Owners of small private pools need a corded cleaning robot that picks leaves and sand off the pool floor by itself. It is for people who now push a hand vacuum and won't pay for a robot that also climbs walls. One adult lowers it in, lets it run for an hour, lifts it out by hand and empties it on the deck without tools. It must find a different way back after each crossing, without wiring in the pool or steering by the user. It lives in chlorinated water of 5 to 35 °C, and in full sun between runs.

The poolside supply and the floating cable exist already. The maker assembles leisure and garden appliances. Its suppliers cast, forge, press, machine and weld metal, mould, extrude, blow and thermoform plastics and rubber, cut sheet and cloth, and build electronics.

| Need | Target or limit |
|---|---|
| Yearly volume | 20,000 |
| Supply | 12 V DC, 2.5 A at most; 15 W running |
| Cable | 12 m, 2 × 0.75 mm², keyed two-pole plug with locking ring; must not wind up |
| Water | to 2 m deep, IP68 |
| Floor | slopes to 10 percent, with the dirt on board |
| Dirt | 1 kg wet; grains of 0.2 mm and up stay in |
| Size, ready to run | 450 × 400 × 320 mm (length, width, height) |
| Mass without cable | 4 kg |
| Stability | lands upright; stays upright while open for emptying |
| Safety | a 12 mm test finger reaches nothing that turns under power |
| Duty | 250 one-hour runs |
| Unit cost | €60 without supply and cable |

**Design reasoning**

**What 15 W has to do**

The robot must suck, move and turn round on 15 W. Under water it should weigh little, but enough to keep its wheels down; I aim at about 4 N. A kilogram of wet sand adds some 5 N there, while leaves add almost nothing. The worst slope therefore asks for 0.1 × 9 N = 0.9 N, plus a little for bearings and water drag.

On deck the case is different. The robot comes up full of water, so I allow 100 N at the handle while it drains. Brim-full it would pull over 130 N (10 litres and its own 3.5 kg), so the peak has to be measured, and the drains widened if it passes 100 N.

**One pump that also pushes**

Driven wheels would need a second sealed motor and a gear train. At 5 W they would take a third of the power, and €60 hardly allows two sealed drives. I let the pump's own outflow push the robot on four free wheels.

To reverse, I put a propeller at each end of one motor shaft. The trailing one blows its outlet valve open, and suction shuts the valve at the other end. Nothing has to be switched except the motor's direction.

The propellers are 53.6 mm across with 34 mm of pitch. At 2,100 rpm that is 35 × 0.034 = 1.2 m/s, or 9.3 m³/h through the blade circle without slip; I count on 7 m³/h, which is 1.94 kg/s. Each outlet is a 58 mm circle less four bars, 2,130 mm², so the jet leaves at 0.91 m/s and pushes with 1.94 × 0.91 ≈ 1.8 N. The ducts rise 10 degrees, so that about 0.3 N of this presses the robot down.

**Pump above, dirt below**

Beside the dirt the pump would sit badly. Even with the body widened until the wheels reach the 400 mm limit, an 82 mm duct along one side would push some 105 mm off centre, a turning moment of 0.2 N·m. In the middle it would split the tray. So the pump lies lengthwise in a hinged hood, over the tray. It measures 274 mm from outlet to outlet, which largely sets the body's length.

Water enters under a soft skirt whose lip passes 8 mm above the floor. The lip is about 423 mm round, so the gap is 3,400 mm² and the inflow at most 0.57 m/s; since some water leaks in round the hood, I count on 0.5 m/s. The water rises through the floor and a chimney into the tray, drops its dirt, and leaves through the mesh lid. A silicone flap shuts the inlet when the pump stops.

A tray that opened downward would mean turning a dripping robot over. Here the hood swings up, four clips release the lid, and the tray lifts out.

**Mesh**

Polyester cloth with 0.18 mm openings holds back 0.2 mm grains. Four panes give 354 cm², so the water passes at only 0.055 m/s. The lid's rim stands on the tray's ledge all round, so that dirt in the tray finds no way past the cloth where both are flat. Below the tray, its spout has 0.2 mm of play a side in the floor's inlet. When it sits to one side, the gap opposite is 2 × 0.2 = 0.4 mm, and suction would draw grains of 0.2 mm through it to the pump. A soft lip round the spout therefore closes the gap. It is 0.6 mm thick, hangs free over 4 mm and is moulded 0.4 mm wider a side than the inlet, which bends it in; with the spout to one side, 0.4 − 0.2 = 0.2 mm of that bend is left opposite. Suction spreads the lip against the wall. Bending it takes some 0.3 N along the sides and a little more at the corners, so the tray still lifts out freely. The spout's hard end reaches 2 mm below the lip and keeps it off the deck.

**Turning without a steering motor**

The front axle beam swings 5 degrees each way about its middle. With 230 mm between the axles, that gives a circle of 230 / tan 5° = 2.6 m radius. A spring of 3.5 N presses washers on one front wheel's bush. At a friction of 0.2 this drags 0.12 N at the tread, which over 148 mm gives 17 N·mm about the pivot. The pivot's shoulder resists with about 4 to 5 N·mm, or 9 with a kilogram of wet sand on board, so each reversal throws the beam over. The rear beam is the same piece, locked between closer ribs.

The wheels are 136 mm across and run on acetal bushes over 8 mm stainless stubs, wetted by the pool. Bush friction at 4 mm radius shrinks seventeenfold at the tread. The beams drop under the floor, which keeps their tunnels below the tray.

**Keeping water from the motor**

A flooded brushless motor or a magnetic coupling would outlast rubbing seals, but 250 hours don't demand that and the cost aim speaks against it. I buy a 12 V brushed motor with a double 5 mm shaft and close it in a pod. Each cap has two lip seals with grease between them and an O-ring on its face. At 2 m the water presses each cap onto the tube with 0.02 MPa × 2,550 mm² = 51 N, so under water its four M3 screws only have to squeeze the O-ring and hold the propeller's guard.

Of the 15 W the motor gives 0.04 N·m × 220 rad/s = 8.8 W, and the cable's 0.56 Ω takes 0.9 W. The other 5 to 6 W go through a spoked aluminium sleeve to the wetted pod wall. The controller limits the current to 2.1 A, or about 0.07 N·m.

**Standing up, open and shut**

Hood and pump weigh about 1.5 kg, and when open they hang some 145 mm behind the rear axle. The other 1.6 kg of the robot, 115 mm ahead of that axle, doesn't balance them. Four stainless plates in the nose, 364 g together and 272 mm ahead, do: 1.64 × 115 + 0.364 × 272 − 1.5 × 145 = 70 kg·mm, which puts the centre of mass 20 mm ahead of the axle. If the hood is let fall, ribs under the tail touch the ground before the robot can go over.

In water those plates would load the nose. Two foam floats high between hood and skin take back about 3.5 N, and with weight low and lift high the robot should right itself as it sinks.

**Materials and processes**

At 20,000 a year nearly every shape is injection moulded. The hood has screw bosses and latch saddles, which a thermoformed shell would need as added pieces. Sunlit shells are ASA, wheels and tray PP, and ducts, shaded by the hood, ABS. The spout's lip is TPE, moulded onto the tray in a second shot. Pod and hinge arms are glass-filled PBT, which hardly swells in water. Metal in the water is 316, apart from the motor's hardened shaft. Flap and mesh are die-cut.

Moulding asks for draft, even walls and few slides. The latch's catch is formed through a window in the nose, which a glued plug then closes. Two small clips on the hood's front rim carry nothing.

**Lifting**

The handle stands midway between hinge and latch, so each takes about 50 N. The hook catches over 14 × 4.5 mm, under 1 MPa, and the catch slopes 7 degrees so that load draws it in. The handle leaves 36 mm for the fingers.

**Wires**

The cable plugs into a bought slip-ring swivel on the ridge, so it can't wind up. Two leads run from there to the board inside the pod, and two on to the motor. No wire crosses a hinge. The supply's connector has three poles and the motor's two, so they can't be exchanged. The controller reverses on time and on the current of a jam; there are no other sensors.

**Assembly and service**

The chassis gets its plug, valves, skirt and ballast, then the finished axles from below. The pump is built and sealed by itself, screwed into the hood from below, and followed by latch, floats, skin and handle. The hinge arms are pinned to the chassis first; sockets locate the hood on them for its four screws. Tray and lid go in last. The owner needs no tools to empty the robot; the pump comes out with screws.

**Check against the brief**

- Volume: met; moulds and bought parts suit 20,000 a year.
- Supply: 2.5 A is met, by the 2.1 A motor limit. The 15 W is to be tested: if four seals drag more than hoped, I estimate 1.5 A, or 18 W, and lighter seals are needed.
- Cable: met, by the swivel and its keyed socket.
- 2 m, IP68: to be tested on every pod.
- Slope: to be tested. 1.8 N covers the 0.9 N and the bearings. A pump slowed to 4.8 m³/h gives only 0.8 N, which climbs with leaves but not with a tray full of sand; if the flow falls that low, mesh or pump must grow.
- Dirt: the 0.18 mm mesh stops grains of 0.2 mm, but the ways round it aren't shown to be shut. Lid and ledge meet hard on hard, and a warp of 0.2 mm lets grains through. At the spout the soft lip is still bent by 0.2 mm where the gap is widest, which moulding tolerance and the TPE's set can use up. Both gaps must be measured on first mouldings; a soft rim on the lid and a wider lip would close them. How much fine sand slips past the spout is to be tested. So are the pickup at 0.5 m/s and the 1 kg, since only about a third of the tray's 1.5 litres lies below the chimney's top: a kilogram of wet sand fills just that, and if it runs back the chimney must rise.
- Way back: to be tested; it rests on the friction of one wheel's washers.
- Size: about 395 × 353 × 276 mm with the front axle swung, met.
- Mass: 3.5 kg, met.
- Stability: open, met by 20 mm, but only about 13 mm with tray and lid out. With the cable left on, 13 mm × 3.2 kg / 230 mm = 0.18 kg of plug and hanging cable would use that up; they are still to be weighed, and the ballast must grow if they come near it. A hood that is let fall lifts the front wheels for a moment. Landing is to be tested.
- Finger: outlet gaps are under 10 mm; comb gaps are about 4 mm, and up to 10 mm past the tips; met.
- Sun, and chlorinated water of 5 to 35 °C: to be tested, above all on the PP wheels in the sun, on the acetal pieces and on the motor's shaft. If its 420 steel pits under the seals, it needs a ceramic coating there.
- Duty: to be tested on seals and brushes. The motor's connector may reach 80 °C of the 85 °C that it bears. That is too close for an estimate: measure it in 35 °C water, or fit a type that bears more.
- Cost: not costed; the €60 stays open until pieces, moulds and labour are priced. One motor, passive steering, no extra sensors and equal pieces at both ends serve it.

design.py (build123d, millimetres) builds the pieces and their assembly, and ends with product, the parts list, where each made piece names the folder of its shop programs. Its other words: bodies: what moves as one, the first standing still; joins: how the copies of a body hold; joints: a tree, each at 0 in the pose drawn; after: joints that move first; holds_by: the pair that keeps a setting, or hand, or load; loose: taken away before the rest moves; stops: copies that meet at the end of a range; rolls: how it runs on the floor; springs: their two ends; cables: drawn only; order: each copy with the way it comes from, and how far; show: about six seconds of the product at work; along: threaded on before the wire is fixed; limbs: a latch, tab or flap that bends as part of its piece; carries: the load of its use; yearly: how many are made in a year; spec: the ratings, loads, sizes and flows of such a product; turn: leaves its place by turning; drives: what moves each axis; tools: tool points with their payload. Part 1 of 3:

FILE: design.py
"""X runs across, y along the travel with the latch at -y, z up. Heights are the chassis's own, and BODY
stands it on its wheels. The hood and all that it carries are drawn shut and swung open by HOOD; the
pieces at the pump's ends have their z along the shaft."""
import math
from functools import cache

from build123d import *


DRAFT = 0.75

# Wheels and axles
WHEEL_R, TREAD, DOME_H, WHEEL_X, AXLE_Y, AXLE_Z = 68, 32, 12, 132, 115, 62
SHELL_WALL, SLOTS, SLOT_W, CUP_R, CUP_Z = 2.5, 9, 3.5, 12, 33
SNAP_ROOM, SHELL_BEAD = 0.25, 1.8  # the room past a barb that has clicked in, and the catching face of the shell's bead
DRUM_RIM, DRUM_TOP, HUB_Z, BUSH_D, BUSH_END = SHELL_BEAD + SNAP_ROOM, 29.3, 15.8, 12, 34
STUB_D, STUB_L, STUB_GROOVE, CLIP_SEAT = 8, 44.5, 41.3, (7, 0.95)  # groove for DIN 6799 - 7
BEAM_Z0, BEAM_Z1, BEAM_HALF, UPRIGHT_X, PIVOT_D, SWING = 16, 38, 9, 127, 14, 5
COLLAR_END, BOSS_END, BUSH_FLANGE, WASHER_T, END_FLOAT = 5.2, 12.4, 1.5, 1.6, 0.2  # along a stub axle
DRAG_D, DRAG_WIRE, DRAG_L = 16, 0.9, HUB_Z - BUSH_FLANGE + END_FLOAT - WASHER_T - COLLAR_END
COVER_R, COVER_H, COVER_SCREW = 47, 7, 35

# Chassis
FLOOR_Z, RIM_Z, WALL = 14, 66, 2.5
BOW_R = 750
TUB = dict(z0=72, z1=FLOOR_Z, half=(125, 192), corner=(8, 10), side=(5, 14), end=(38, 2.3), lean=(1.2, 2))
SIDE_X, WAIST_Y = 118.4, 155
ARCH_Z, LIP, LEDGE = 60, (158.5, 83), (156.2, 76.5)
GUIDE_X, GUIDE_RIBS = 111.5, ((128, 119), (156.7, 90))
NOSE_TAB, NOSE_GAP = 54, 33
CATCH_Z, CATCH_HALF, CATCH_SLOPE, WINDOW_Y, PLUG_FOOT = 59.4, 7, 7, (-186.5, -180.5), 26
TUNNEL_HALF, TUNNEL_Z, HUMP_X, HUMP_Z, SKID_X = 27, 49.5, 102, 60, 108
TAIL_Y, TAIL_BEVEL, TAIL_RIB_Z = 191, 32, 2
INLET, THROAT_Z, FLARE, FLARE_Z, FLARE_RIB = (56.4, 13.4), 36, (3.7, 11), 55, 24
SKIRT, SKIRT_Z, SKIRT_STUD = (92, 19), 2, 4  # its lip passes 8 above the pool's floor
SKIRT_STUDS = [(s * x, s * y) for s in (-1, 1) for x, y in ((-72, 24), (0, 24), (72, 24), (97, 0))]
DRAIN_AT, DRAIN_D = (-108, 60), 7
FLOOR_VALVES, VALVE_PORTS = ((-70, 45), (70, 45)), [(0, 0, 3.6), *((7.5 * math.cos(k * math.pi / 3), 7.5 * math.sin(k * math.pi / 3), 5.5) for k in range(6))]
WEEPS, WEEP_Z, VENT_X = [(sx * 42, sy * 152.5) for sx in (-1, 1) for sy in (-1, 1)], 15.1, 30
# The ballast makes the robot sink, and lies in the nose against the weight of the open hood
BALLAST, BALLAST_Y, BALLAST_Z, BALLAST_HOLES, BALLAST_PLATES = (190, 20, 3.04), -157.5, 28.5, 60, 4

# Tray, lid and clips
TRAY_HALF, BAY_HALF, TRAY_WALL, TRAY_LEDGE = (114.6, 111.8), (60, 134.8), 2, 3
TRAY_TOP, TRAY_STEP, TRAY_FLOOR = 109, 93, 70
CHIMNEY, MOUTH, CHIMNEY_Z, SEAT_Z, SPOUT_Z = (73, 52), (66, 32), 86, 58, 22
SPOUT_LIP, SPOUT_STEP, SPOUT_LIP_T = (32, 28, 24), 1.25, 0.6  # heights of the soft lip's top, root and edge
FLAP_T, FLAP_ROOT, STRIP_Y, STRIP_SCREWS = 1.5, 14, 18.8, (-48, 0, 48)
STRIP_T, COLLAR_D, COLLAR_H = 2, 5.2, 1.25
HOLDER_X, HOLDER_HALF, HOLDER_Y, HOLDER_Z, HOLDER_WINDOW = 39, 19.5, 152, 85, TRAY_TOP - 4
CLIP_HALF, CLIP_Y, CLIP_TOP, CLIP_T = 12, 138, 138, 1.6
LID_HALF, LID_END, LID_T = (112, 109), (57.5, 132), 2.5
LID_Z, LID_RIM = TRAY_TOP - LID_T, TRAY_TOP - LID_T - TRAY_STEP - TRAY_WALL
PANE_IN, PANE_OUT, PANE_LAP, MESH_T = 5.5, (100.5, 99), 2.5, 0.3
TAB_X, TAB_Y = (78, 93), 117.5
# The lid has no hinge: it is lifted, turned about this line (y, z), and stood on the tray's ledge
LID_LIFT, LID_PIVOT, LID_OPEN = 70, (98.8, 105.05), 112

# Hood
HINGE_X, HINGE_Y, HINGE_Z, HOOD_OPEN, HOOD_STOP = 74, 187, 73, 81, 85
LUG_X, LUG_T, HUB_R, HINGE_PIN_D, HINGE_PIN_L = 6.5, 4, 5, 4, 16
HOOD_WALL, SKIN_WALL, SKIN_EDGE = 2, 1.8, 4.5
HOOD_DOME = dict(z0=60, z1=170, half=(124.1, 191.3), corner=(11, 50), side=(42, 14), end=(120, 2.4), lean=(1.2, 3))
STEP_DOME = dict(z0=116, z1=180, half=(84, 172), corner=(56, 30), side=(14, 6), end=(100, 1.7), lean=(4, 3))
SKIN_DOME = dict(z0=60, z1=197, half=(126.3, 193.5), corner=(13.2, 58), side=(44, 7.5), end=(116, 2.5), lean=(1.2, 3))
BEAD, BEAD_Y, BEAD_H = (53, 60), 117, 1.5
RIDGE_Z, RIDGE_R, OUTLET_Y, OUTLET_Z, OUTLET_R, OUTLET_LEAN = 169, 43.5, 137, 173, 29, 33
PUMP_Y = 5
SKIN_SCREWS = [(sx * 50, PUMP_Y + sy * 52) for sx in (-1, 1) for sy in (-1, 1)]
VENT_D, RIDGE_VENT, SKIN_VENT = 4, 90, (66, 40)  # let the air out when the robot is put in
ARM_Z, ARM_PAD, ARM_HALF, ARM_SCREWS, ARM_BOSS, HEEL = 112, (143, 166), 13, ((-7.5, 149), (7.5, 160)), 7.2, 2
HANDLE_X, HANDLE_Z, HANDLE_BEND, GRIP, HANDLE_FOOT, HANDLE_SCREW = 56, 262, 30, (16, 24), 3.5, 70
FLOAT_X, FLOAT_Y = (47, 79, 116), (-158, -58, 0)
LATCH_Z, LATCH_T, LATCH_BACK, LATCH_FACE, BUTTON_R, BUTTON_Z, LATCH_SLOT = 111, 2.5, -168, -188.6, 23, 100, (27, -159)
HOOK_ARM, HOOK_NOSE, HOOK_RAMP, HOOK_FOOT = -179.9, -185, 30, 47.3
LATCH_PIVOT, LATCH_PIN_D, LATCH_PIN_L, LATCH_LUG, LATCH_TURN = (-176.8, 118), 3, 24, (3.8, 7.2), 5.5
SPRING_Y, SPRING_L, SPRING_D, SPRING_WIRE = -161, 12, 6, 0.6
RIM_CLIPS, RIM_CLIP_Z, RIM_CLIP_H = ((71, -177.6), (97, -174.5)), 81, 8

# Pump, measured along the shaft from its middle
PUMP_Z, TILT = 162, 10
POD_R, POD_HALF, FLANGE, BOLT_R, POST_R = 29.5, 56, 3.5, 34.5, 35.5
POD_BORE, POD_FEET, KEEL_HALF = 54.4, [(sx * 35.5, sy * 22) for sx in (-1, 1) for sy in (-1, 1)], 53
NECK_Y, NECK_TOP, NECK_BORE, NECK_RING, NECK_SCREW = 43, 200, 11.4, (9, 1.5), 12.8  # for a 9 x 1.5 O-ring
MOTOR_R, MOTOR_HALF, MOTOR_HOLES, MOTOR_BOSS, LEAD_Y = 21, 28, 14.5, 31, -23
SLEEVE_R, SLEEVE_HALF, SLEEVE_WALL, SLEEVE_GLUE, SPOKES = 26, 25, 1.2, 0.15, 8
BOARD_AT, BOARD_R, BOARD_T, BOARD_HOLES, PLUG_Y, PLUG_H, PLUG_PITCH = 37, 25, 1.6, 20.5, 8.8, 9.8, 2.5
SHAFT_D, SHAFT_STEP, SHAFT_HALF, END_D, SHAFT_FLAT = 5, 74, 97, 4, 1.5
SHROUD_AT, SEAL_AT, SEAL_D, SEAL_W, O_RING = 40, 56.5, 15, 6, (55, 2)  # for two 5 x 15 x 6 lip seals and a 55 x 2 O-ring
PROP_AT, PROP_HUB, PROP_R, PROP_PITCH, BLADES = 80, 14, 26.8, 34, 3
COMB_TIPS, COMB_RING, GUARD_AT, FINGERS = 64, 79, 92, 28
POSTS = ((-POST_R, 0, 83), (POST_R, 0, 83), (0, -POST_R, 89))
THROAT_R, VALVE_R, VALVE_SEAT, VALVE_PIN, STOP_PIN, LEAF_OPEN = 28, 30, 102, 104.4, 113.4, 78
DUCT_R, DUCT_TAPER, PIN_D, PIN_HOLE, PIN_L = 41, 2.5, 2, 2.1, 76
GUARD_R, GUARD_T, GUARD_LIP, DUCT_LAP, DUCT_TABS = 39.3, 2, 1, 3, (255, 285)  # the duct's snap

SIDES = (-1, 1)
CORNERS = [(sx, sy) for sx in SIDES for sy in SIDES]
CUT = Mode.SUBTRACT


def tan(degrees):
    return math.tan(math.radians(degrees))


def polar(radius, degrees):
    return radius * math.cos(math.radians(degrees)), radius * math.sin(math.radians(degrees))


def outline(*corners):
    """A face on XY through corners (x, y) or (x, y, radius)."""
    points, edges, ends = [Vector(*c[:2]) for c in corners], [], []
    for k, here in enumerate(points):
        radius = corners[k][2] if len(corners[k]) > 2 else 0
        back, on = (points[k - 1] - here).normalized(), (points[(k + 1) % len(points)] - here).normalized()
        half = math.radians(back.get_angle(on)) / 2
        reach = radius / math.tan(half)
        ends.append((here + back * reach, here + on * reach))
        if radius:
            middle = here + (back + on).normalized() * (radius / math.sin(half) - radius)
            edges.append(Edge.make_three_point_arc(ends[k][0], middle, ends[k][1]))
    edges += [Edge.make_line(ends[k - 1][1], ends[k][0]) for k in range(len(points)) if (ends[k - 1][1] - ends[k][0]).length > 1e-6]
    face = Face(Wire(edges))
    return face if face.normal_at().Z > 0 else -face


def oblong(x0, x1, y0, y1, radius=0):
    return outline((x0, y0, radius), (x1, y0, radius), (x1, y1, radius), (x0, y1, radius))


def mirrored(*right):
    """Corners of a shape that is symmetric in x, from those of its right half."""
    return [*right, *((-c[0], *c[1:]) for c in reversed(right))]


def drafted(face, z0, z1, draft=DRAFT):
    """The outline at z0, narrowing by the draft on its way up or down to z1."""
    solid = Solid.extrude_taper(face, (0, 0, abs(z1 - z0)), draft) if draft else Solid.extrude(face, (0, 0, abs(z1 - z0)))
    return Pos(0, 0, z0) * (solid if (z1 - z0) * solid.center().Z > 0 else solid.mirror(Plane.XY))


def block(x0, x1, y0, y1, z0, z1, draft=DRAFT, radius=0):
    return drafted(oblong(x0, x1, y0, y1, radius), z0, z1, draft)


def post(x, y, z0, z1, d, draft=DRAFT):
    """A round boss or core pin, d across at z0 and narrowing toward z1; a negative draft widens it."""
    plane, height = Plane((x, y, z0), (1, 0, 0), (0, 0, z1 - z0)), abs(z1 - z0)
    return Solid.make_cone(d / 2, d / 2 - height * tan(draft), height, plane) if draft else Solid.make_cylinder(d / 2, height, plane)


def pilot(x, y, z0, z1, screw):
    """The cored hole for a tapping screw of that size, with its mouth at z0."""
    return post(x, y, z0, z1, 0.82 * screw, 0.6)


def profile(*corners):
    """The section of a body of revolution about z, from corners (r, z)."""
    return Plane.XZ * outline(*corners)


def turned(*corners):
    return Solid.revolve(profile(*corners), 360, Axis.Z)


def across(face, x0, x1, draft=0):
    """An outline in (y, z), drawn out along x."""
    return Plane.YZ * drafted(face, x0, x1, draft)


def along(face, y0, y1, draft=0):
    """An outline in (x, z), drawn out along y."""
    return Plane.XZ * drafted(face, -y0, -y1, draft)


def swung(y, z, angle):
    """A turn about a line along x, which raises what lies in front of it."""
    return Pos(0, y, z) * Rot(-angle, 0, 0) * Pos(0, -y, -z)


def disc(x, y, d):
    return Face(Wire.make_circle(d / 2, Plane((x, y, 0))))


def plan(a, b, r, z):
    """The body's plan at height z: straight sides, bowed ends, round corners."""
    x = a - r
    y = b - BOW_R + math.sqrt((BOW_R - r) ** 2 - x * x)
    turn = math.degrees(math.asin(x / (BOW_R - r)))
    quarter = [(x + dx, y + dy) for dx, dy in (polar(r, t) for t in (0, 45 - turn / 2, 90 - turn))]
    edges = []
    for s in SIDES:
        right, left = [(s * u, s * v, z) for u, v in quarter], [(-s * u, s * v, z) for u, v in reversed(quarter)]
        edges += [Edge.make_line((s * a, -s * y, z), right[0]), Edge.make_three_point_arc(*right),
                  Edge.make_three_point_arc(right[2], (0, s * b, z), left[0]), Edge.make_three_point_arc(*left)]
    return Wire(edges)


def dome(z0, z1, half, corner, side, end, lean, wall=0):
    """A loft from the plan at z0 to a flat crown at z1, or the room inside it.
    side, end: how far that shoulder draws in, and how full it is. corner: radius at rim and crown."""
    height, sections = abs(z1 - z0) - wall, []
    for k in range(15):
        h = math.sin(k * math.pi / 28)
        drawn = [1 - math.sqrt(1 - h ** full) for _, full in (side, end)]
        a, b = (w - wall - h * height * tan(t) - (s[0] - wall) * f for w, t, s, f in zip(half, lean, (side, end), drawn))
        sections.append(plan(a, b, corner[0] - wall + (corner[1] - corner[0]) * drawn[1], z0 + math.copysign(h * height, z1 - z0)))
    return Solid.make_loft(sections)


def arch(size, more=0):
    """The side arch as an outline in (y, z)."""
    return Face(Wire([Edge.make_ellipse(size[0] + more, size[1] + more, Plane((0, ARCH_Z, 0)), 0, 180),
                      Edge.make_line((-size[0] - more, ARCH_Z), (size[0] + more, ARCH_Z))]))


def under_rim(size, more=0):
    """All that lies below the line where chassis and hood meet."""
    return block(-200, 200, -260, 260, -40, RIM_Z + more, 0).fuse(across(arch(size, more), -200, 200))


# ---------------------------------------------------------------- chassis

def waist(side, inset):
    """What the recessed side wall takes from the tub, outside or inside."""
    return Rot(0, 0, 90 - 90 * side) * block(SIDE_X - inset, 170, -WAIST_Y - 1.2 * inset, WAIST_Y + 1.2 * inset, FLOOR_Z - 4, 150, 0.65)


def tunnel(wall):
    """The way for an axle beam under the floor, higher in the middle where the pivot hangs."""
    def section(half, top, radius):
        return outline(*mirrored((half + 1 + wall, FLOOR_Z - 4), (half + wall, top + wall, radius + wall)))
    hump = across(section(TUNNEL_HALF + 1, HUMP_Z - WALL, 17), -140, 140) & block(-HUMP_X - wall, HUMP_X + wall, -60, 60, 0, 70, 2)
    return across(section(TUNNEL_HALF - 1, TUNNEL_Z, 18), -140, 140).fuse(hump)


def catch_z(y):
    """The catch's underside rises toward the wall, so that the load draws the hook in."""
    return CATCH_Z + (WINDOW_Y[1] - y) * tan(CATCH_SLOPE)


def catch_window():
    """The shaft through the nose by which the latch's catch is formed."""
    under = across(outline((-190, 0), (-175, 0), *((y, catch_z(y)) for y in (-175, -190))), -10, 10)
    return block(-CATCH_HALF - 0.5, CATCH_HALF + 0.5, WINDOW_Y[0] - 0.5, WINDOW_Y[1] + 0.5, CATCH_Z - 38, RIM_Z) & under


def nose_tabs(play=0):
    return [block(-NOSE_GAP - 1, NOSE_GAP + 1, -210, -170, RIM_Z - 1, RIM_Z + 2 + play, 0),
            *(block(s * (NOSE_GAP - 2 * play), s * (NOSE_TAB + 2 * play), -210, -170, RIM_Z - 1, RIM_Z + 4 + play, 3) for s in SIDES)]


def throat():
    """The inlet's passage through the floor, into which the tray's spout dips; it narrows downward like the spout."""
    return block(-INLET[0], INLET[0], -INLET[1], INLET[1], THROAT_Z, FLOOR_Z - 1, radius=3)


def flare():
    """Widens from the throat between four pairs of ribs, and leads the spout in."""
    ends = [Pos(0, 0, z) * oblong(-INLET[0] - a, INLET[0] + a, -INLET[1] - b, INLET[1] + b, 3) for z, (a, b) in ((THROAT_Z, (0, 0)), (FLARE_Z, FLARE))]
    return Solid.make_loft([end.outer_wire() for end in ends], ruled=True)


def hinge_bore(side):
    """The seat of a hinge pin: chamfered in the outer lug, blind in the inner one."""
    r, mouth = HINGE_PIN_D / 2 - 0.025, LUG_X + LUG_T / 2
    bore = turned((0, mouth - HINGE_PIN_L), (r, mouth - HINGE_PIN_L), (r, mouth - 0.6), (r + 0.8, mouth + 0.2), (0, mouth + 0.2))
    return Pos(side * HINGE_X, HINGE_Y, HINGE_Z) * Rot(0, 90 * side, 0) * bore


def tail_relief():
    """Bevels the rim between the hinges: the shut hood stands on its outer edge, and dips inward as it opens."""
    half = HINGE_X - LUG_X - LUG_T / 2 - 0.2
    bevel = turned((BOW_R - 5, RIM_Z - 5 * tan(TAIL_BEVEL)), (BOW_R + 1, RIM_Z + tan(TAIL_BEVEL)), (BOW_R - 5, RIM_Z + 1))
    return Pos(0, TAIL_Y - BOW_R) * bevel & block(-half, half, 175, 210, RIM_Z + 2, RIM_Z - 5, 2)


@cache
def make_chassis():
    lugs = [s * HINGE_X + t * LUG_X for s in SIDES for t in SIDES]
    with BuildPart() as room:
        add(dome(**TUB, wall=WALL))
        add(block(-121, 121, -160, 160, RIM_Z + 1, 148, 0))
        add([waist(s, WALL) for s in SIDES], mode=CUT)
        with Locations((0, -AXLE_Y), (0, AXLE_Y)):
            add(tunnel(WALL), mode=CUT)
        add(block(-INLET[0] - WALL, INLET[0] + WALL, -INLET[1] - WALL, INLET[1] + WALL, THROAT_Z + 2, FLOOR_Z, -DRAFT, 3 + WALL), mode=CUT)
        a, b = (INLET[k] + FLARE[k] + 1.6 for k in (0, 1))
        add([rib for s in SIDES for rib in (block(s * FLARE_RIB - 1.1, s * FLARE_RIB + 1.1, -b, b, FLOOR_Z, FLARE_Z, 0.55),
                                            block(-a, a, s * 6 - 1.1, s * 6 + 1.1, FLOOR_Z, FLARE_Z, 0.55))], mode=CUT)
        add([post(x, y, WEEP_Z + WALL, FLOOR_Z, 14, -DRAFT) for x, y in WEEPS], mode=CUT)
        add([post(0, s * AXLE_Y + t * COVER_SCREW, FLOOR_Z + 14, FLOOR_Z + 1, 7.5, -DRAFT) for s, t in CORNERS], mode=CUT)
        add([post(s * BALLAST_HOLES, BALLAST_Y, BALLAST_Z, FLOOR_Z + 1, 7.5, -DRAFT) for s in SIDES], mode=CUT)
        add([block(x - LUG_T / 2 - 0.46, x + LUG_T / 2 + 0.46, HINGE_Y - 9.5, 200, FLOOR_Z, RIM_Z, 0.5) for x in lugs], mode=CUT)
        add([block(x - 1.2, x + 1.2, BALLAST_Y - 25, BALLAST_Y + 13, FLOOR_Z, BALLAST_Z, 1) for x in (-88, -25, 25, 88)], mode=CUT)
        back, edge = WINDOW_Y
        add(across(outline((edge, CATCH_Z), (edge, CATCH_Z + 1.2), (edge - 1.2, CATCH_Z + 3.2), (-191, CATCH_Z + 4.2), (-191, 30), (back, 30), (back, catch_z(back))),
                   -CATCH_HALF, CATCH_HALF), mode=CUT)
    with BuildPart() as chassis:
        add(dome(**TUB))
        add(block(-123, 123, -160, 160, RIM_Z + 1, 147, 0))
        add([waist(s, 0) for s in SIDES], mode=CUT)
        add(room.part, mode=CUT)
        add(under_rim(LIP).fuse(*nose_tabs()), mode=Mode.INTERSECT)
        add(tail_relief(), mode=CUT)

        # The ledge on which the hood's sides land, and the lip that stands inside them
        band = (arch(LEDGE) - arch(LEDGE, -3)) & oblong(-170, 170, RIM_Z, 150)
        lip = (arch(LIP, 1) - arch(LEDGE)) & oblong(-170, 170, RIM_Z, 150)
        for s in SIDES:
            with Locations(Rot(0, 0, 90 - 90 * s)):
                add(across(band.face(), SIDE_X - 0.2, 126) - block(123.4, 170, -170, 170, RIM_Z - 1, 150, 0.65))
                add(across(lip.face(), SIDE_X - 2, 126) & block(119.2, 170, -170, 170, 150, RIM_Z - 1, 0.6), mode=CUT)
        # Ribs that stiffen the side walls
        for (sx, sy), (y, top) in ((c, r) for c in CORNERS for r in GUIDE_RIBS):
            side = along(outline((sx * (GUIDE_X - 1), FLOOR_Z + 1.5), (sx * GUIDE_X, top), (sx * (GUIDE_X + 2), top),
                                 (sx * (SIDE_X - 0.4), top - 9), (sx * (SIDE_X - 0.4), FLOOR_Z + 1.5)), -170, 170)
            add(side & block(-140, 140, sy * y - 1.8, sy * y + 1.8, FLOOR_Z, 130, 0.55) & dome(**TUB, wall=WALL / 2))

        with Locations((0, -AXLE_Y), (0, AXLE_Y)):
            add(tunnel(0), mode=CUT)
            add([post(0, 0, BEAM_Z1 + 0.1, HUMP_Z - 1, 20, -DRAFT), post(0, 0, BEAM_Z1 + 1, FLOOR_Z, PIVOT_D, 0.5)])
            add([post(0, 0, HUMP_Z + 1, BEAM_Z1 + 2.6, 15.6), post(0, 0, BEAM_Z1 + 3, FLOOR_Z + WALL, PIVOT_D - 5)], mode=CUT)
        # Skids: the front pair ends the swing and stands clear, so that the pivot's shoulder carries the load; the rear pair locks its beam
        for y, half, clear in ((-AXLE_Y, BEAM_HALF / math.cos(math.radians(SWING)) + (SKID_X + 1) * tan(SWING), 1), (AXLE_Y, BEAM_HALF + 0.15, 0.1)):
            web = Pos(0, y) * tunnel(1) - block(-140, 140, y - half - 0.25, y + half + 0.25, BEAM_Z1 - 28.5, BEAM_Z1 + clear, 0.5)
            add([web & block(s * SKID_X - 1.3, s * SKID_X + 1.3, y - 40, y + 40, TUNNEL_Z + 1, BEAM_Z0 + 2, 0.6) for s in SIDES])

        # Hinge lugs, with a pad between each pair for the arm's heel. The outer ones run down the tail as ribs,
        # which meet the ground before the robot can rear past its balance
        rear = HINGE_Y + HUB_R + 0.2
        ear = outline((HINGE_Y - 9, RIM_Z), (rear, RIM_Z), (rear - 0.3, HINGE_Z + HUB_R, 4.8), (HINGE_Y - 4, HINGE_Z + HUB_R, 4.8))
        gusset = outline((HINGE_Y - 1, RIM_Z), (rear, RIM_Z), (rear - 0.6, RIM_Z - 6), (HINGE_Y - 4.4, RIM_Z - 21))
        rib = outline((HINGE_Y - 1, RIM_Z), (rear, RIM_Z), (rear - 3, TAIL_RIB_Z, 12), (170, TAIL_RIB_Z, 10), (148, FLOOR_Z + 1))
        for x in lugs:
            add(across(ear, x - 3, x + 3) & block(x - LUG_T / 2, x + LUG_T / 2, 160, 210, RIM_Z, 90, 0.6))
            below = across(rib, x - 3, x + 3) - dome(**TUB, wall=WALL / 2) if abs(x) > HINGE_X else across(gusset, x - 3, x + 3)
            add(below & block(x - LUG_T / 2, x + LUG_T / 2, 140, 210, RIM_Z, 0, 0.6))
        add([block(s * HINGE_X - 5, s * HINGE_X + 5, HINGE_Y - 1, HINGE_Y + HEEL, RIM_Z, z, 0.6) for s in SIDES for z in (HINGE_Z - HUB_R - 0.3, RIM_Z - 7)])
        add([hinge_bore(s) for s in SIDES], mode=CUT)

        add([throat(), flare(), *(post(x, y, FLOOR_Z - 1, FLOOR_Z + WALL + 1, SKIRT_STUD, 0) for x, y in SKIRT_STUDS)], mode=CUT)
        add([pilot(0, s * AXLE_Y + t * COVER_SCREW, FLOOR_Z - 1, FLOOR_Z + 12, 3.5) for s, t in CORNERS], mode=CUT)
        add([pilot(s * BALLAST_HOLES, BALLAST_Y, BALLAST_Z, FLOOR_Z + 3.8, 3.5) for s in SIDES], mode=CUT)
        add([post(x + dx, y + dy, FLOOR_Z - 1, FLOOR_Z + WALL + 1, d, 0) for x, y in FLOOR_VALVES for dx, dy, d in VALVE_PORTS], mode=CUT)
        # Seats of the valves that drain nose and tail, and a vent for each tunnel
        add([tool for x, y in WEEPS for tool in (post(x, y, WEEP_Z, FLOOR_Z - 1, 10, -3), post(x, y, WEEP_Z - 1, WEEP_Z + WALL + 1, DRAIN_D, 0))], mode=CUT)
        add([post(VENT_X, s * AXLE_Y, HUMP_Z - WALL - 1, HUMP_Z + 1, 2, 0) for s in SIDES], mode=CUT)
        add([across(disc(*DRAIN_AT, DRAIN_D), s * 114, s * 125) for s in SIDES], mode=CUT)
        add(catch_window(), mode=CUT)
    return chassis.part


def nose_slope(offset):
    """All that lies under the nose at the plug, from a plane that far outside it."""
    return Pos(0, -183.2, 33) * Rot(-62, 0, 0) * block(-30, 30, -30, 30, -offset, -40, 0)


def under_plug():
    return nose_slope(1.6).fuse(block(-30, 30, -210, -150, 0, PLUG_FOOT, 0))


@cache
def make_nose_plug():
    with BuildPart() as plug:
        add(block(-CATCH_HALF - 0.47, CATCH_HALF + 0.47, WINDOW_Y[0] - 0.47, WINDOW_Y[1] + 0.47, CATCH_Z - 38, 47))
        add(under_plug(), mode=CUT)
        add(block(-CATCH_HALF + 1.4, CATCH_HALF - 1.4, WINDOW_Y[0] + 1.4, WINDOW_Y[1] - 1.4, 47, PLUG_FOOT + 2) - nose_slope(-0.4), mode=CUT)
    return plug.part


@cache
def make_pivot_cover():
    """The dish under each axle beam; its rim lies at z = 0."""
    with BuildPart() as cover:
        revolve(profile((0, -COVER_H), (COVER_R - 3, -COVER_H, 6), (COVER_R, 0), (COVER_R - 2.3, 0), (COVER_R - 4.5, 2.2 - COVER_H, 3.8), (0, 2.2 - COVER_H)))
        add(post(0, 0, BEAM_Z0 - FLOOR_Z - 0.2, 2 - COVER_H, PIVOT_D + 4, -1))
        add(post(0, 0, BEAM_Z0 - FLOOR_Z, 2.2 - COVER_H, PIVOT_D, 1), mode=CUT)
        with Locations((0, -COVER_SCREW), (0, COVER_SCREW)):
            add(post(0, 0, 0, 2 - COVER_H, 12, -2))
            add([post(0, 0, -2.2, -COVER_H, 8, -2), post(0, 0, 0, -3, 3.9, 0)], mode=CUT)
    return cover.part


@cache
def make_intake_skirt():
    """A soft lip round the inlet, which draws the water along the pool's floor"""
    a, b = SKIRT
    r, top = SKIRT_STUD / 2, FLOOR_Z + WALL
    with BuildPart() as skirt:
        add([block(-a - 10, a + 10, -b - 10, b + 10, FLOOR_Z, FLOOR_Z - 2, 2, 22), block(-a - 2, a + 2, -b - 2, b + 2, FLOOR_Z - 2, SKIRT_Z, 1.5, 14)])
        add(block(-a, a, -b, b, SKIRT_Z, FLOOR_Z, 1.5, 12), mode=CUT)
        with Locations(SKIRT_STUDS):
            add(turned((0, FLOOR_Z), (r - 0.05, FLOOR_Z), (r - 0.05, top), (r + 0.5, top), (r + 0.5, top + 0.6), (r - 0.9, top + 3.5), (0, top + 3.5)))
    return skirt.part


def ballast_corners():
    return [(sx * BALLAST[0] / 2, sy * BALLAST[1] / 2, 5) for sx, sy in ((-1, -1), (1, -1), (1, 1), (-1, 1))]


@cache
def make_ballast():
    with BuildPart() as ballast:
        extrude(outline(*ballast_corners()), BALLAST[2])
        with Locations((-BALLAST_HOLES, 0), (BALLAST_HOLES, 0)):
            Hole(2.25)
    return ballast.part


# ---------------------------------------------------------------- axles and wheels

@cache
def make_axle_beam():
    """A dropped I-beam, pivoted in the middle, whose uprights carry the stub axles."""
    end, hub = UPRIGHT_X + 10, PIVOT_D / 2 + 3
    with BuildPart() as beam:
        side = outline(*mirrored((end, BEAM_Z0, 12), (end, AXLE_Z), (UPRIGHT_X, AXLE_Z), (UPRIGHT_X, BEAM_Z1, 2)))
        add([along(side, 0, s * BEAM_HALF, 0.6) for s in SIDES])
        add(across(outline(*mirrored((BEAM_HALF + 1, 0), (BEAM_HALF + 1, BEAM_Z1), (6.5, AXLE_Z))), -150, 150), mode=Mode.INTERSECT)
        bays = [oblong(x0, x1, BEAM_Z0 + 2.8, BEAM_Z1 - 2.8, 1.5) for x0, x1 in ((3, 30.5), (33, 54.5), (57, 78), (80.5, 101))]
        bays += [outline((103.5, BEAM_Z0 + 2.8, 1.5), (end - 2.8, BEAM_Z0 + 2.8, 9), (end - 2.8, BEAM_Z1 - 2.8, 1.5), (103.5, BEAM_Z1 - 2.8, 1.5)),
                 oblong(UPRIGHT_X + 2.6, end - 2.6, BEAM_Z1 - 0.5, AXLE_Z - 1, 1.5)]
        with PolarLocations(0, 2):
            add([along(bay, s * BEAM_HALF, s * 1.5, DRAFT) for bay in bays for s in SIDES], mode=CUT)
            seat = WHEEL_X + COLLAR_END
            add([Plane.YZ * post(0, AXLE_Z, UPRIGHT_X - 0.5, WHEEL_X + BOSS_END, 13.6, 0), Plane.YZ * post(0, AXLE_Z, seat - 2.4, seat, DRAG_D + 2, 0)])
            add(across(disc(0, AXLE_Z, STUB_D - 0.06), UPRIGHT_X - 2, WHEEL_X + HUB_Z), mode=CUT)
        add(post(0, 0, BEAM_Z0, BEAM_Z1, 2 * hub, 0))
        add(post(0, 0, BEAM_Z1, BEAM_Z0, PIVOT_D + 0.45, 0.5), mode=CUT)
    return beam.part


def stub_profile():
    """The stub axle as headed, without its groove; z = 0 under the head."""
    r = STUB_D / 2
    return [(0, -2.5), (5.7, -2.5), (6, -2.2), (6, -0.3), (5.7, 0), (r, 0), (r, STUB_L - 0.6), (r - 0.6, STUB_L), (0, STUB_L)]


@cache
def make_stub_axle():
    with BuildPart() as stub:
        revolve(profile(*stub_profile()))
        revolve(profile(*((r, STUB_GROOVE + z) for r, z in ((CLIP_SEAT[0] / 2, 0), (5, 0), (5, CLIP_SEAT[1]), (CLIP_SEAT[0] / 2, CLIP_SEAT[1])))), mode=CUT)
    return stub.part


def wheel_slots():
    """Nine slots from the cup to the tread."""
    slot = block(CUP_R + 4, WHEEL_R + 4, -SLOT_W / 2 - 0.2, SLOT_W / 2 + 0.2, TREAD + DOME_H + 1, DRUM_TOP + 0.4, 1)
    neck = block(CUP_R - 3, CUP_R + 6, -SLOT_W / 2 - 0.2, SLOT_W / 2 + 0.2, TREAD + DOME_H + 1, CUP_Z + 2.2, 1)
    return [Rot(0, 0, k * 360 / SLOTS) * slot.fuse(neck).clean() for k in range(SLOTS)]


@cache
def make_wheel_shell():
    """z = 0 is the open edge, toward the chassis."""
    top, rim, lining = TREAD + DOME_H, WHEEL_R - TREAD * tan(1.5), WHEEL_R - SHELL_WALL
    groove = along(outline((WHEEL_R - 0.8, 0), (WHEEL_R + 2, 0), (WHEEL_R + 2, TREAD), (rim - 0.8, TREAD)), -SLOT_W, SLOT_W)
    with BuildPart() as shell:
        revolve(profile((WHEEL_R, 0), (rim, TREAD, 1.5), (40, top - 3.4, 120), (CUP_R, top, 1.5), (CUP_R - 0.3, CUP_Z), (CUP_R + 2, CUP_Z),
                        (CUP_R + 2.5, top - 2.8), (39.6, top - 5.9, 117), (lining - 3, DRUM_TOP + 1.2), (lining - 3.2, DRUM_TOP), (lining - 0.77, DRUM_TOP),
                        (lining - 0.05, SHELL_BEAD), (lining - 0.75, SHELL_BEAD), (lining - 0.75, 1.2), (lining, 0)))
        add(wheel_slots(), mode=CUT)
        with PolarLocations(0, SLOTS):
            add(groove & block(60, 75, -SLOT_W / 2 + 0.05, SLOT_W / 2 - 0.05, TREAD, 0, 0.6), mode=CUT)
    return shell.part


def bush_seat(z):
    """The radius of the locking taper in which the bush sits."""
    return BUSH_D / 2 + (BUSH_END - 0.5 - z) * tan(0.6)


def drum_vents():
    return [Rot(0, 0, (k + 0.5) * 360 / SLOTS) * block(24, 50, -2.5, 2.5, DRUM_TOP - 3, DRUM_TOP + 1, 0, 2.4) for k in range(SLOTS)]


@cache
def make_wheel_drum():
    lining, floor = WHEEL_R - SHELL_WALL - 0.1, DRUM_TOP - 2.2
    with BuildPart() as drum:
        revolve(profile((lining - 0.05, DRUM_RIM), (lining - 0.77, DRUM_TOP, 0.6), (8.6, DRUM_TOP), (8.5, BUSH_END - 0.5), (BUSH_D / 2, BUSH_END - 0.5), (bush_seat(HUB_Z + 0.5), HUB_Z + 0.5),
                        (BUSH_D / 2 + 0.7, HUB_Z), (8.4, HUB_Z), (8.6, floor), (lining - 2.9, floor, 1), (lining - 2.05, DRUM_RIM)))
        rib = along(outline((8, HUB_Z + 1), (lining - 8, HUB_Z + 1), (lining - 1.5, 6), (lining - 1.5, floor + 1), (8, floor + 1)), -2, 2)
        with PolarLocations(0, SLOTS):
            add(rib & block(0, 70, -0.9, 0.9, floor + 1, 0, 0.6))
        add(drum_vents(), mode=CUT)
    return drum.part


@cache
def make_wheel_bush():
    """Runs between two stainless washers; its flange and the outer washer hold the drum between them."""
    bore, r = STUB_D / 2 + 0.1, BUSH_D / 2 + 0.045
    with BuildPart() as bush:
        revolve(profile((bore + 0.6, HUB_Z - BUSH_FLANGE), (8, HUB_Z - BUSH_FLANGE), (8, HUB_Z), (bush_seat(HUB_Z) + 0.045, HUB_Z), (r, BUSH_END - 0.5), (r - 0.4, BUSH_END),
                        (bore, BUSH_END), (bore + 0.19, HUB_Z - 1.1)))
    return bush.part


@cache
def make_drag_spring():
    """Presses the washers of one front wheel on its bush; that wheel's drag throws the axle over at each reversal."""
    with BuildPart() as spring:
        Cylinder(DRAG_D / 2, DRAG_L, align=(Align.CENTER, Align.CENTER, Align.MIN))
        Hole(DRAG_D / 2 - DRAG_WIRE)
    return spring.part


# ---------------------------------------------------------------- tray, lid and clips

def tray_plan(inset):
    """The tray's outline, with a bay at each end."""
    a, b, c, d = (v - inset for v in (*TRAY_HALF, *BAY_HALF))
    out, inner = 7.5 - inset, 9 + inset
    return outline(*mirrored((c, -d, out), (c, -b, inner), (a, -b, out), (a, b, out), (c, b, inner), (c, d, out)))


def tray_notches():
    """Room in the rim for the lid's tabs, which stay clear so that the lid's own rim bears on the ledge."""
    return [block(s * (TAB_X[0] - 0.7), s * (TAB_X[1] + 0.7), t * 107, t * 126, TRAY_TOP + 1, LID_Z - 0.3, 3) for s, t in CORNERS]


HOLDERS = [Rot(0, 0, 90 - 90 * sy) * Pos(sx * HOLDER_X, 0) for sy in SIDES for sx in SIDES]


def barb_slot():
    """Runs up behind a holder's bridge and ends as the window in which the clip's barb catches."""
    return block(-6.2, 6.2, HOLDER_Y - 2.6, HOLDER_Y + 1.5, HOLDER_Z - 1, HOLDER_WINDOW, 0.6)


def holder_reliefs():
    """Core a holder out from below, beside the tray's lower wall; the two ribs between them back the clip's foot."""
    return [block(x0, x1, BAY_HALF[1] - 6, BAY_HALF[1] + 0.5, HOLDER_Z - 1, TRAY_STEP) for x0, x1 in ((2 - HOLDER_HALF, -7), (-5.6, 5.6), (7, HOLDER_HALF - 2))]


def funnel(wall):
    top = Pos(0, 0, CHIMNEY_Z - wall) * oblong(-MOUTH[0] - wall, MOUTH[0] + wall, -MOUTH[1] - wall, MOUTH[1] + wall, 3 + wall)
    seat = Pos(0, 0, SEAT_Z - wall) * oblong(-61 - wall, 61 + wall, -19 - wall, 25 + wall, 3 + wall)
    return Solid.make_loft([seat.outer_wire(), top.outer_wire()], ruled=True)


def spout_foot():
    """The spout's lower end, stepped in to make room for its soft lip."""
    a, b = (half - SPOUT_STEP for half in INLET)
    return block(-a, a, -b, b, SPOUT_LIP[0] + 1, SPOUT_Z, radius=2.2)


@cache
def make_tray():
    w, floor = TRAY_WALL, TRAY_FLOOR + TRAY_WALL
    with BuildPart() as tray:
        add([drafted(tray_plan(0), TRAY_TOP, TRAY_STEP), drafted(tray_plan(TRAY_LEDGE), TRAY_STEP, TRAY_FLOOR)])
        with Locations(HOLDERS):
            add(block(-HOLDER_HALF, HOLDER_HALF, BAY_HALF[1] - 4, HOLDER_Y, TRAY_TOP, HOLDER_Z, radius=1) - holder_reliefs())
            add(block(-9, 9, HOLDER_Y - 1, HOLDER_Y + 3.5, TRAY_TOP - 7, HOLDER_Z))
            add([block(2 - HOLDER_HALF, HOLDER_HALF - 2, BAY_HALF[1], HOLDER_Y - 2, TRAY_TOP, HOLDER_Z + 2), barb_slot()], mode=CUT)
        add([drafted(tray_plan(w), TRAY_TOP, TRAY_STEP + w), drafted(tray_plan(w + TRAY_LEDGE), TRAY_STEP + w, floor)], mode=CUT)
        add(tray_notches(), mode=CUT)

        # The chimney keeps the dirt from running back into the inlet funnel
        add(block(-CHIMNEY[0] - 2, CHIMNEY[0] + 2, -CHIMNEY[1] - 2, CHIMNEY[1] + 2, floor, CHIMNEY_Z, 8, 9))
        add(block(-CHIMNEY[0] - 0.3, CHIMNEY[0] + 0.3, -CHIMNEY[1] - 0.3, CHIMNEY[1] + 0.3, TRAY_FLOOR, CHIMNEY_Z - w, 8, 7), mode=CUT)
        a, b = (half - 0.2 + (SEAT_Z - w - THROAT_Z) * tan(DRAFT) for half in INLET)
        add([funnel(w), block(-a, a, -b, b, SEAT_Z - w, SPOUT_LIP[0], radius=3.2), spout_foot()])
        add([post(x, STRIP_Y, SEAT_Z - 1, SEAT_Z - 8.8, 6.5) for x in STRIP_SCREWS])
        add([funnel(0), block(-MOUTH[0], MOUTH[0], -MOUTH[1], MOUTH[1], CHIMNEY_Z, CHIMNEY_Z + 1, 0, 3)], mode=CUT)
        add(block(-INLET[0] + 2, INLET[0] - 2, -INLET[1] + 2, INLET[1] - 2, SEAT_Z + 1, SPOUT_Z - 1, radius=1.5), mode=CUT)
        add([pilot(x, STRIP_Y, SEAT_Z, SEAT_Z - 7.2, 2.9) for x in STRIP_SCREWS], mode=CUT)
        add([block(s * 49, s * 61, t * y - 1.2, t * y + 1.2, CHIMNEY_Z, CHIMNEY_Z - 0.8, 0) for s, t in CORNERS for y in (38, 45)], mode=CUT)

        # Feet that stand on the axle tunnels
        for s in SIDES:
            add(block(-52, 52, s * 122.5, s * 124.3, TRAY_FLOOR + 1, HUMP_Z))
            add([block(x - 7, x + 7, s * 120, s * 127, HUMP_Z - 1, HUMP_Z + 2, 20) for x in (-27, 0, 27)], mode=CUT)
    return tray.part


@cache
def make_spout_lip():
    """Closes the gap between spout and throat. Drawn as the throat bends it in; its edge is moulded 0.4 wider all round."""
    top, root, edge = SPOUT_LIP
    drawn, t = (THROAT_Z - edge) * tan(DRAFT), SPOUT_LIP_T
    a, b = (half - drawn for half in INLET)
    with BuildPart() as lip:
        add(block(-a, a, -b, b, edge, top, 2, 3 - drawn))
        add([block(t - a, a - t, t - b, b - t, edge, root, 2, 3 - drawn - t), spout_foot()], mode=CUT)
    return lip.part


def flap_corners():
    return [(-59, -16, 3), (59, -16, 3), (59, 24.5, 3), (-59, 24.5, 3)]


@cache
def make_inlet_flap():
    """Silicone of 50 Shore A: suction lifts it, and it holds the water above it when the robot is lifted out."""
    with BuildPart() as flap:
        extrude(outline(*flap_corners()), FLAP_T)
        with Locations([(x, STRIP_Y) for x in STRIP_SCREWS]):
            Hole(COLLAR_D / 2 + 0.05)
    return flap.part


@cache
def make_flap_strip():
    """Its collars stand on the tray, so that the screws squeeze the flap by a sixth and no more."""
    with BuildPart() as strip:
        add(block(-59, 59, FLAP_ROOT + 1, 24.5, 0, STRIP_T, 2, 2))
        add([*(block(s * 21, s * 43, 22.4, 24.3, 1, 14) for s in SIDES), *(post(x, STRIP_Y, 0, -COLLAR_H, COLLAR_D, 1) for x in STRIP_SCREWS)])
        with Locations([(x, STRIP_Y) for x in STRIP_SCREWS]):
            Hole(1.6)
    return strip.part


@cache
def make_lid_clip():
    """A U that plugs into a holder: the outer leg has the barb, the inner one hooks over the lid and holds it on the ledge."""
    foot, toe, leg, hook = HOLDER_Z + 2, BAY_HALF[1] + 0.4, HOLDER_Y - 2.4, TRAY_TOP + 0.02
    back, catch = CLIP_Y + CLIP_T, HOLDER_WINDOW - SNAP_ROOM
    with BuildPart() as clip:
        base = outline((toe, foot), (leg, foot), (leg + 0.25, TRAY_TOP), (leg - 1.7, TRAY_TOP), (leg - 2, foot + 2, 1), (toe, foot + 2))
        blade = outline((CLIP_Y, foot + 1), (back, foot + 1), (back, CLIP_TOP - 2.5), (back + 0.8, CLIP_TOP - 1.8), (back + 0.8, CLIP_TOP, 0.6),
                        (CLIP_Y, CLIP_TOP, 0.6), (CLIP_Y - 0.6, CLIP_TOP - 9), (LID_END[1] - 1.8, hook + 1.8), (LID_END[1] - 1.8, hook + 0.3), (LID_END[1] - 0.3, hook), (CLIP_Y, hook))
        barb = outline((leg - 0.5, TRAY_TOP - 9), (leg + 1.1, TRAY_TOP - 5.2), (leg + 1.1, catch), (leg - 0.5, catch))
        pocket = outline((LID_END[1] + 0.4, hook + 1.7, 0.5), (CLIP_Y, hook + 1.7, 0.5), (CLIP_Y, hook + 11, 0.5), (CLIP_Y - 1.8, hook + 11, 0.5))
        for s in SIDES:
            add([across(base, 0, s * (HOLDER_HALF - 2.5), 0.5), across(blade, 0, s * CLIP_HALF, 0.5), across(barb, 0, s * 5.5, 0.5)])
        add([across(pocket, s * CLIP_HALF, s * 0.8, 0.5) for s in SIDES], mode=CUT)
    return clip.part


def lid_plan(inset):
    a, b, c, d = (v - inset for v in (*LID_HALF, *LID_END))
    out, inner = 5.5 - inset, 11.5 + inset
    return outline(*mirrored((c, -d, out), (c, -b, inner), (a, -b, out), (a, b, out), (c, b, inner), (c, d, out)))


def pane_corners(lap):
    """The pane in the quarter +x, +y, with its lap on the frame."""
    lo, x, y, r = PANE_IN - lap, PANE_OUT[0] + lap, PANE_OUT[1] + lap, 3 + lap
    return [(lo + 6, lo, 1), (x, lo, r), (x, y, r), (lo, y, r), (lo, lo + 6, 1)]


PANES = [Pos(0, 0, LID_T - MESH_T / 2) * Rot(90 - 90 * sy, 90 - 90 * sx, 0) * Pos(0, 0, -MESH_T / 2) for sx, sy in CORNERS]


@cache
def make_mesh_pane():
    with BuildPart() as pane:
        extrude(outline(*pane_corners(PANE_LAP)), MESH_T)
    return pane.part


@cache
def make_lid_frame():
    """z = 0 is the underside of the plate, from which the gussets hang, and the rim that shuts on the tray's ledge all round."""
    gusset = across(outline((1, 1), (-5, 1), (-5, -0.6), (-0.8, 0.5 - LID_RIM), (1, 0.5 - LID_RIM)), -1, 1) & block(-0.9, 0.9, -8, 8, 1, -LID_RIM, 0.6)
    recess = 0.5  # of the two extensions
    with BuildPart() as lid:
        add([drafted(lid_plan(0), 0, LID_T), drafted(lid_plan(0), 0, -LID_RIM)])
        add(drafted(lid_plan(1.8), -LID_RIM, recess) - across(outline(*mirrored((LID_HALF[1] - 1.5, 0), (LID_HALF[1] + 1.5, 2 * recess))), -120, 120), mode=CUT)
        add([block(s * TAB_X[0], s * TAB_X[1], t * (LID_HALF[1] - 1), t * TAB_Y, 0, LID_T, radius=1) for s, t in CORNERS])
        with PolarLocations(0, 2):
            with Locations([(s * x, y - 2) for s in SIDES for x, y in ((24, LID_END[1]), (71, LID_HALF[1]))]):
                add(gusset)
            with Locations([Pos(LID_HALF[0] - 2, k * 48) * Rot(0, 0, -90) for k in range(-2, 3)]):
                add(gusset)
        add([drafted(outline(*((sx * x, sy * y, r) for x, y, r in pane_corners(0))), 0, LID_T + 1, 0) for sx, sy in CORNERS], mode=CUT)
        add([place * make_mesh_pane() for place in PANES], mode=CUT)
        revolve(profile((2.8, 0.5), (2.8, -1), (4.4, -1), (4.4, 0.5)))
        marks = [(57, 0, 0), (0, 57, 0), (0, 103, 0), (105.5, 54, 0), (105, 103, 0), (sum(TAB_X) / 2, TAB_Y - 4.2, 0), (51, 126, recess)]
        spots = sorted({(s * x, t * y, z) for x, y, z in marks for s, t in CORNERS} | {(s * 105.5, -6, 0) for s in SIDES})
        add([post(x, y, z, z + 0.3, 5.5, 0) for x, y, z in spots], mode=CUT)
    return lid.part


# ---------------------------------------------------------------- hood

def past_outlet(more):
    """All that lies beyond the inner face of the ridge's front end, moved out by more."""
    return Pos(0, -OUTLET_Y, OUTLET_Z) * Rot(90 - OUTLET_LEAN, 0, 0) * block(-150, 150, -150, 150, more, more + 120, 0)


@cache
def ridge(more):
    """The room for the pump, grown by more."""
    r = RIDGE_R + more
    x, z = polar(r, 2)
    foot = x + (RIDGE_Z + z - 112) * tan(2)
    section = Face(Wire([Edge.make_three_point_arc((x, RIDGE_Z + z), (0, RIDGE_Z + r), (-x, RIDGE_Z + z)),
                         *Wire.make_polygon([(-x, RIDGE_Z + z), (-foot, 112), (foot, 112), (x, RIDGE_Z + z)], close=False).edges()]))
    with BuildPart() as body:
        add(along(section, -200, 200))
        with PolarLocations(0, 2):
            add(past_outlet(more), mode=CUT)
        fillet([e for e in body.edges() if abs(e.center().Y) > 50 and e.center().Z > 120], 3 + more)
        add(block(-60, 60, -166 - more, 166 + more, 110, 230, 2), mode=Mode.INTERSECT)
    return Pos(0, PUMP_Y) * body.part


# From the front outlet to either one
OUTLETS = [Pos(0, PUMP_Y) * Rot(0, 0, turn) for turn in (0, 180)]


def outlet_slots():
    """The grille at the front end; the bars keep fingers from the valve."""
    bars = [oblong(x - 1.25, x + 1.25, 100, 250) for x in (-18, -6, 6, 18)]
    return [along(f, -100, -240) & (past_outlet(-0.5) - past_outlet(HOOD_WALL + 1)) for f in (disc(0, OUTLET_Z, 2 * OUTLET_R) - bars).faces()]


def hinge_notches():
    """Each notch shuts its hinge pin in; the slot above it takes the arm's heel."""
    half = LUG_X + LUG_T / 2 + 0.65
    notch = block(-half, half, 170, 210, RIM_Z - 2, HINGE_Z + HUB_R + 0.5, 1.5).fuse(block(-2.8, 2.8, 171, 209, HINGE_Z, HINGE_Z + 12, 1.5))
    return [Pos(s * HINGE_X, 0) * notch for s in SIDES]


def hood_notches():
    return [*hinge_notches(), *nose_tabs(0.15)]


def latch_top(y):
    """The height of the latch's top, which has its draft both ways from the pivot."""
    return LATCH_Z + LATCH_T - abs(y - LATCH_PIVOT[0]) * tan(0.6)


def over_latch():
    return across(outline(*((y, latch_top(y)) for y in (-215, LATCH_PIVOT[0], -120)), (-120, 150), (-215, 150)), -70, 70)


def button_window(play):
    """The way for the button through hood or skin, lower by what the button dips when it is pressed."""
    r = BUTTON_R + play
    return along(outline(*mirrored((r, LATCH_Z - r - 1, r - 0.5), (r, LATCH_Z + LATCH_T + play, 0.3))), -170, -215, -0.6)


def lug_slots():
    return [along(oblong(s * (LATCH_LUG[0] - 0.2), s * (LATCH_LUG[1] + 0.2), LATCH_Z, LATCH_PIVOT[1] + 3.5), -166, -215, -0.6) for s in SIDES]


def swivel_hole():
    """Backs the swivel against a side pull on the cable."""
    return post(0, PUMP_Y + NECK_Y, RIDGE_Z + RIDGE_R - 2, 225, 18.3, -DRAFT)

def ridge_vents():
    return [post(0, PUMP_Y + s * RIDGE_VENT, RIDGE_Z + RIDGE_R - 1, 225, VENT_D, -DRAFT) for s in SIDES]


def step(wall):
    """The raised middle of the hood; at each end it keeps behind the face on which the duct shuts."""
    ends = [at * (past_outlet(HOOD_WALL - wall) & block(-37 - wall, 37 + wall, -200, 0, 200, 100, 1)) for at in OUTLETS]
    return dome(**STEP_DOME, wall=wall) - ends


@cache
def make_hood():
    top, feet = STEP_DOME["z1"], [(x, y + PUMP_Y) for x, y in POD_FEET]
    pivot_y, pivot_z = LATCH_PIVOT
    with BuildPart() as room:
        add([dome(**HOOD_DOME, wall=HOOD_WALL), step(HOOD_WALL), ridge(0)])
        # A bead round each duct
        beads = [drafted(Face(Wire.make_ellipse(*(half + more for half in BEAD), Plane((0, s * BEAD_Y, 0)))), top, 125, 0) for s in SIDES for more in (1, -1)]
        under = [dome(**HOOD_DOME, wall=HOOD_WALL + BEAD_H), dome(**STEP_DOME, wall=HOOD_WALL + BEAD_H), ridge(0), block(-40, 40, -200, 200, 100, 200, 0)]
        add([outer - inner - under for outer, inner in (beads[:2], beads[2:])], mode=CUT)
        # Bosses for pod and hinge arms
        for x, y in feet:
            add([post(x, y, PUMP_Z + 1.5, 215, 7.5, -0.6), block(x + math.copysign(2.5, x), x + math.copysign(14, x), y - 1.2, y + 1.2, 215, PUMP_Z + 6, 0.5)], mode=CUT)
        add([post(s * HINGE_X + x, y, ARM_Z, 175, ARM_BOSS, -0.6) for s in SIDES for x, y in ARM_SCREWS], mode=CUT)
        # The latch's stops, at rest and pressed, and the peg and seat of its spring
        seat, pressed = latch_top(SPRING_Y) + SPRING_L, swung(*LATCH_PIVOT, -LATCH_TURN) * over_latch()
        add(block(-1, 1, -195, HOOK_ARM, LATCH_Z - BUTTON_R - 1, RIM_Z + 12, 0.6), mode=CUT)
        add([block(s * (LATCH_SLOT[0] + 0.8), s * (LATCH_SLOT[0] + 2.4), -182, LATCH_SLOT[1], LATCH_Z, 145, -0.6) & pressed for s in SIDES], mode=CUT)
        add([post(0, SPRING_Y, seat - 8, 140, 4.1, -0.5), block(-4, 4, SPRING_Y - 0.8, SPRING_Y + 0.8, seat, 140, -0.6)], mode=CUT)
        # The ribs for the rim clips
        add([block(x - 0.8, x + 0.8, -195, y + 3, RIM_CLIP_Z - RIM_CLIP_H / 2 + 1, 125, -0.5) for x, y in RIM_CLIPS], mode=CUT)
    with BuildPart() as hood:
        add([dome(**HOOD_DOME), step(0), ridge(HOOD_WALL)])
        # Two saddles outside carry the latch's pin
        add([block(s * LATCH_LUG[1], s * LATCH_PIN_L / 2, pivot_y - 3.6, -172, LATCH_Z, pivot_z + 1.3) for s in SIDES])
        add(room.part, mode=CUT)
        r = LATCH_PIN_D / 2
        groove = outline((pivot_y - r - 0.05, pivot_z - r, r), (pivot_y + r + 0.05, pivot_z - r, r), (pivot_y + r + 0.2, pivot_z + 2), (pivot_y - r - 0.2, pivot_z + 2))
        add([under_rim(LEDGE), *hood_notches(), button_window(0.1), *lug_slots(), across(groove, -LATCH_PIN_L, LATCH_PIN_L)], mode=CUT)
        with Locations(OUTLETS):
            add(outlet_slots(), mode=CUT)
        add([post(x, y, top - 5, top + 1, 3.9, 0) for x, y in SKIN_SCREWS], mode=CUT)
        add([swivel_hole(), *ridge_vents()], mode=CUT)
        add([tool for x, y in feet for tool in (pilot(x, y, PUMP_Z, PUMP_Z + 14, 3.5), post(x, y, 205, PUMP_Z + 16, 4.8, 0.6))], mode=CUT)
        add([pilot(s * HINGE_X + x, y, ARM_Z, ARM_Z + 15 + (160 - y), 3.5) for s in SIDES for x, y in ARM_SCREWS], mode=CUT)
    return hood.part


def scoop(more):
    """The trough in the skin through which the front jet leaves."""
    r = OUTLET_R + 2 + more
    section = outline(*mirrored((r - 0.8, -r, r - 1.5), (r + 1.5, 70)))
    return Pos(0, -OUTLET_Y, OUTLET_Z) * Rot(-3, 0, 0) * along(section, 40, -70)


def skin_vents():
    return [post(s * SKIN_VENT[0], t * SKIN_VENT[1], SKIN_DOME["z1"] - SKIN_WALL, 200, VENT_D, -DRAFT) for s, t in CORNERS]


@cache
def make_hood_skin():
    top = SKIN_DOME["z1"]
    with BuildPart() as room:
        add(dome(**SKIN_DOME, wall=SKIN_WALL))
        with Locations(OUTLETS):
            add(scoop(SKIN_WALL), mode=CUT)
        add([post(x, y, STEP_DOME["z1"], top, 7.2, -DRAFT) for x, y in SKIN_SCREWS], mode=CUT)
        add([post(s * HANDLE_SCREW, 0, top - 13, top, 8.4, -DRAFT) for s in SIDES], mode=CUT)
        # Ribs that carry the handle's pull to the four screws
        for x, y in SKIN_SCREWS:
            start = Vector(math.copysign(HANDLE_SCREW, x), 0)
            run = Vector(x, y) - start
            add(Plane(start, run, (0, 0, 1)) * block(2.5, run.length - 2.2, -0.7, 0.7, top, top - 12.8, 0.6), mode=CUT)
    with BuildPart() as skin:
        add(dome(**SKIN_DOME))
        with Locations(OUTLETS):
            add(scoop(0), mode=CUT)
        add(room.part, mode=CUT)
        add(ridge(HOOD_WALL + 3) & block(-60, 60, -10, 10, top - 1, 230, 3))  # a strap over the ridge
        add([ridge(HOOD_WALL + 0.4), under_rim(LEDGE, SKIN_EDGE), *hinge_notches(), button_window(0.2), *skin_vents()], mode=CUT)
        add([pilot(x, y, STEP_DOME["z1"], top - 1.6, 3.5) for x, y in SKIN_SCREWS], mode=CUT)
        add([pilot(s * HANDLE_SCREW, 0, top, top - 11.5, 4.2) for s in SIDES], mode=CUT)
    return skin.part


@cache
def make_float():
    """Fills the gap between hood and skin at the front right, above the ballast, so that both axles keep their load under water."""
    (x0, x1, x2), (y0, y1, y2) = FLOAT_X, FLOAT_Y
    with BuildPart() as foam:
        add(drafted(outline((x0, y0, 8), (x2, y0, 8), (x2, y2, 8), (x1, y2, 8), (x1, y1, 4), (x0, y1, 8)), 120, 200, 1))
        add(dome(**SKIN_DOME, wall=SKIN_WALL + 0.3), mode=Mode.INTERSECT)
        add([dome(**HOOD_DOME), dome(**STEP_DOME)], mode=CUT)
    return foam.part


@cache
def make_left_float():
    with BuildPart() as foam:
        add(mirror(make_float(), Plane.YZ, mode=Mode.PRIVATE))
    return foam.part


@cache
def make_handle():
    """An arch with a rounded grip, grooved on both sides; it leaves 36 mm for the fingers above the ridge"""
    foot, u, v = SKIN_DOME["z1"], GRIP[0] / 2, GRIP[1] / 2
    quarter = [(u - 0.3, v / 2, 20), (u - 1.4, v, 1), (4.5, v, 1), (4.3, 1.2, 0.8)]
    half = [(u, 0), *mirrored(*quarter)]
    with BuildPart() as handle:
        with BuildLine(Plane.XZ) as path:
            FilletPolyline((-HANDLE_X, foot), (-HANDLE_X, HANDLE_Z), (HANDLE_X, HANDLE_Z), (HANDLE_X, foot), radius=HANDLE_BEND)
        sweep(Pos(-HANDLE_X, 0, foot) * outline(*half, *((-c[0], -c[1], *c[2:]) for c in half)), path.line)
        add([along(oblong(s * (HANDLE_X - 5.5), s * (HANDLE_SCREW + 7), foot - 1, foot + HANDLE_FOOT), 0, t * (v - 2), 0.5) for s, t in CORNERS])
        split(bisect_by=Plane.XY.offset(foot))
        add([post(s * HANDLE_SCREW, 0, foot, foot + HANDLE_FOOT + 1, 4.6, 0) for s in SIDES], mode=CUT)
    return handle.part
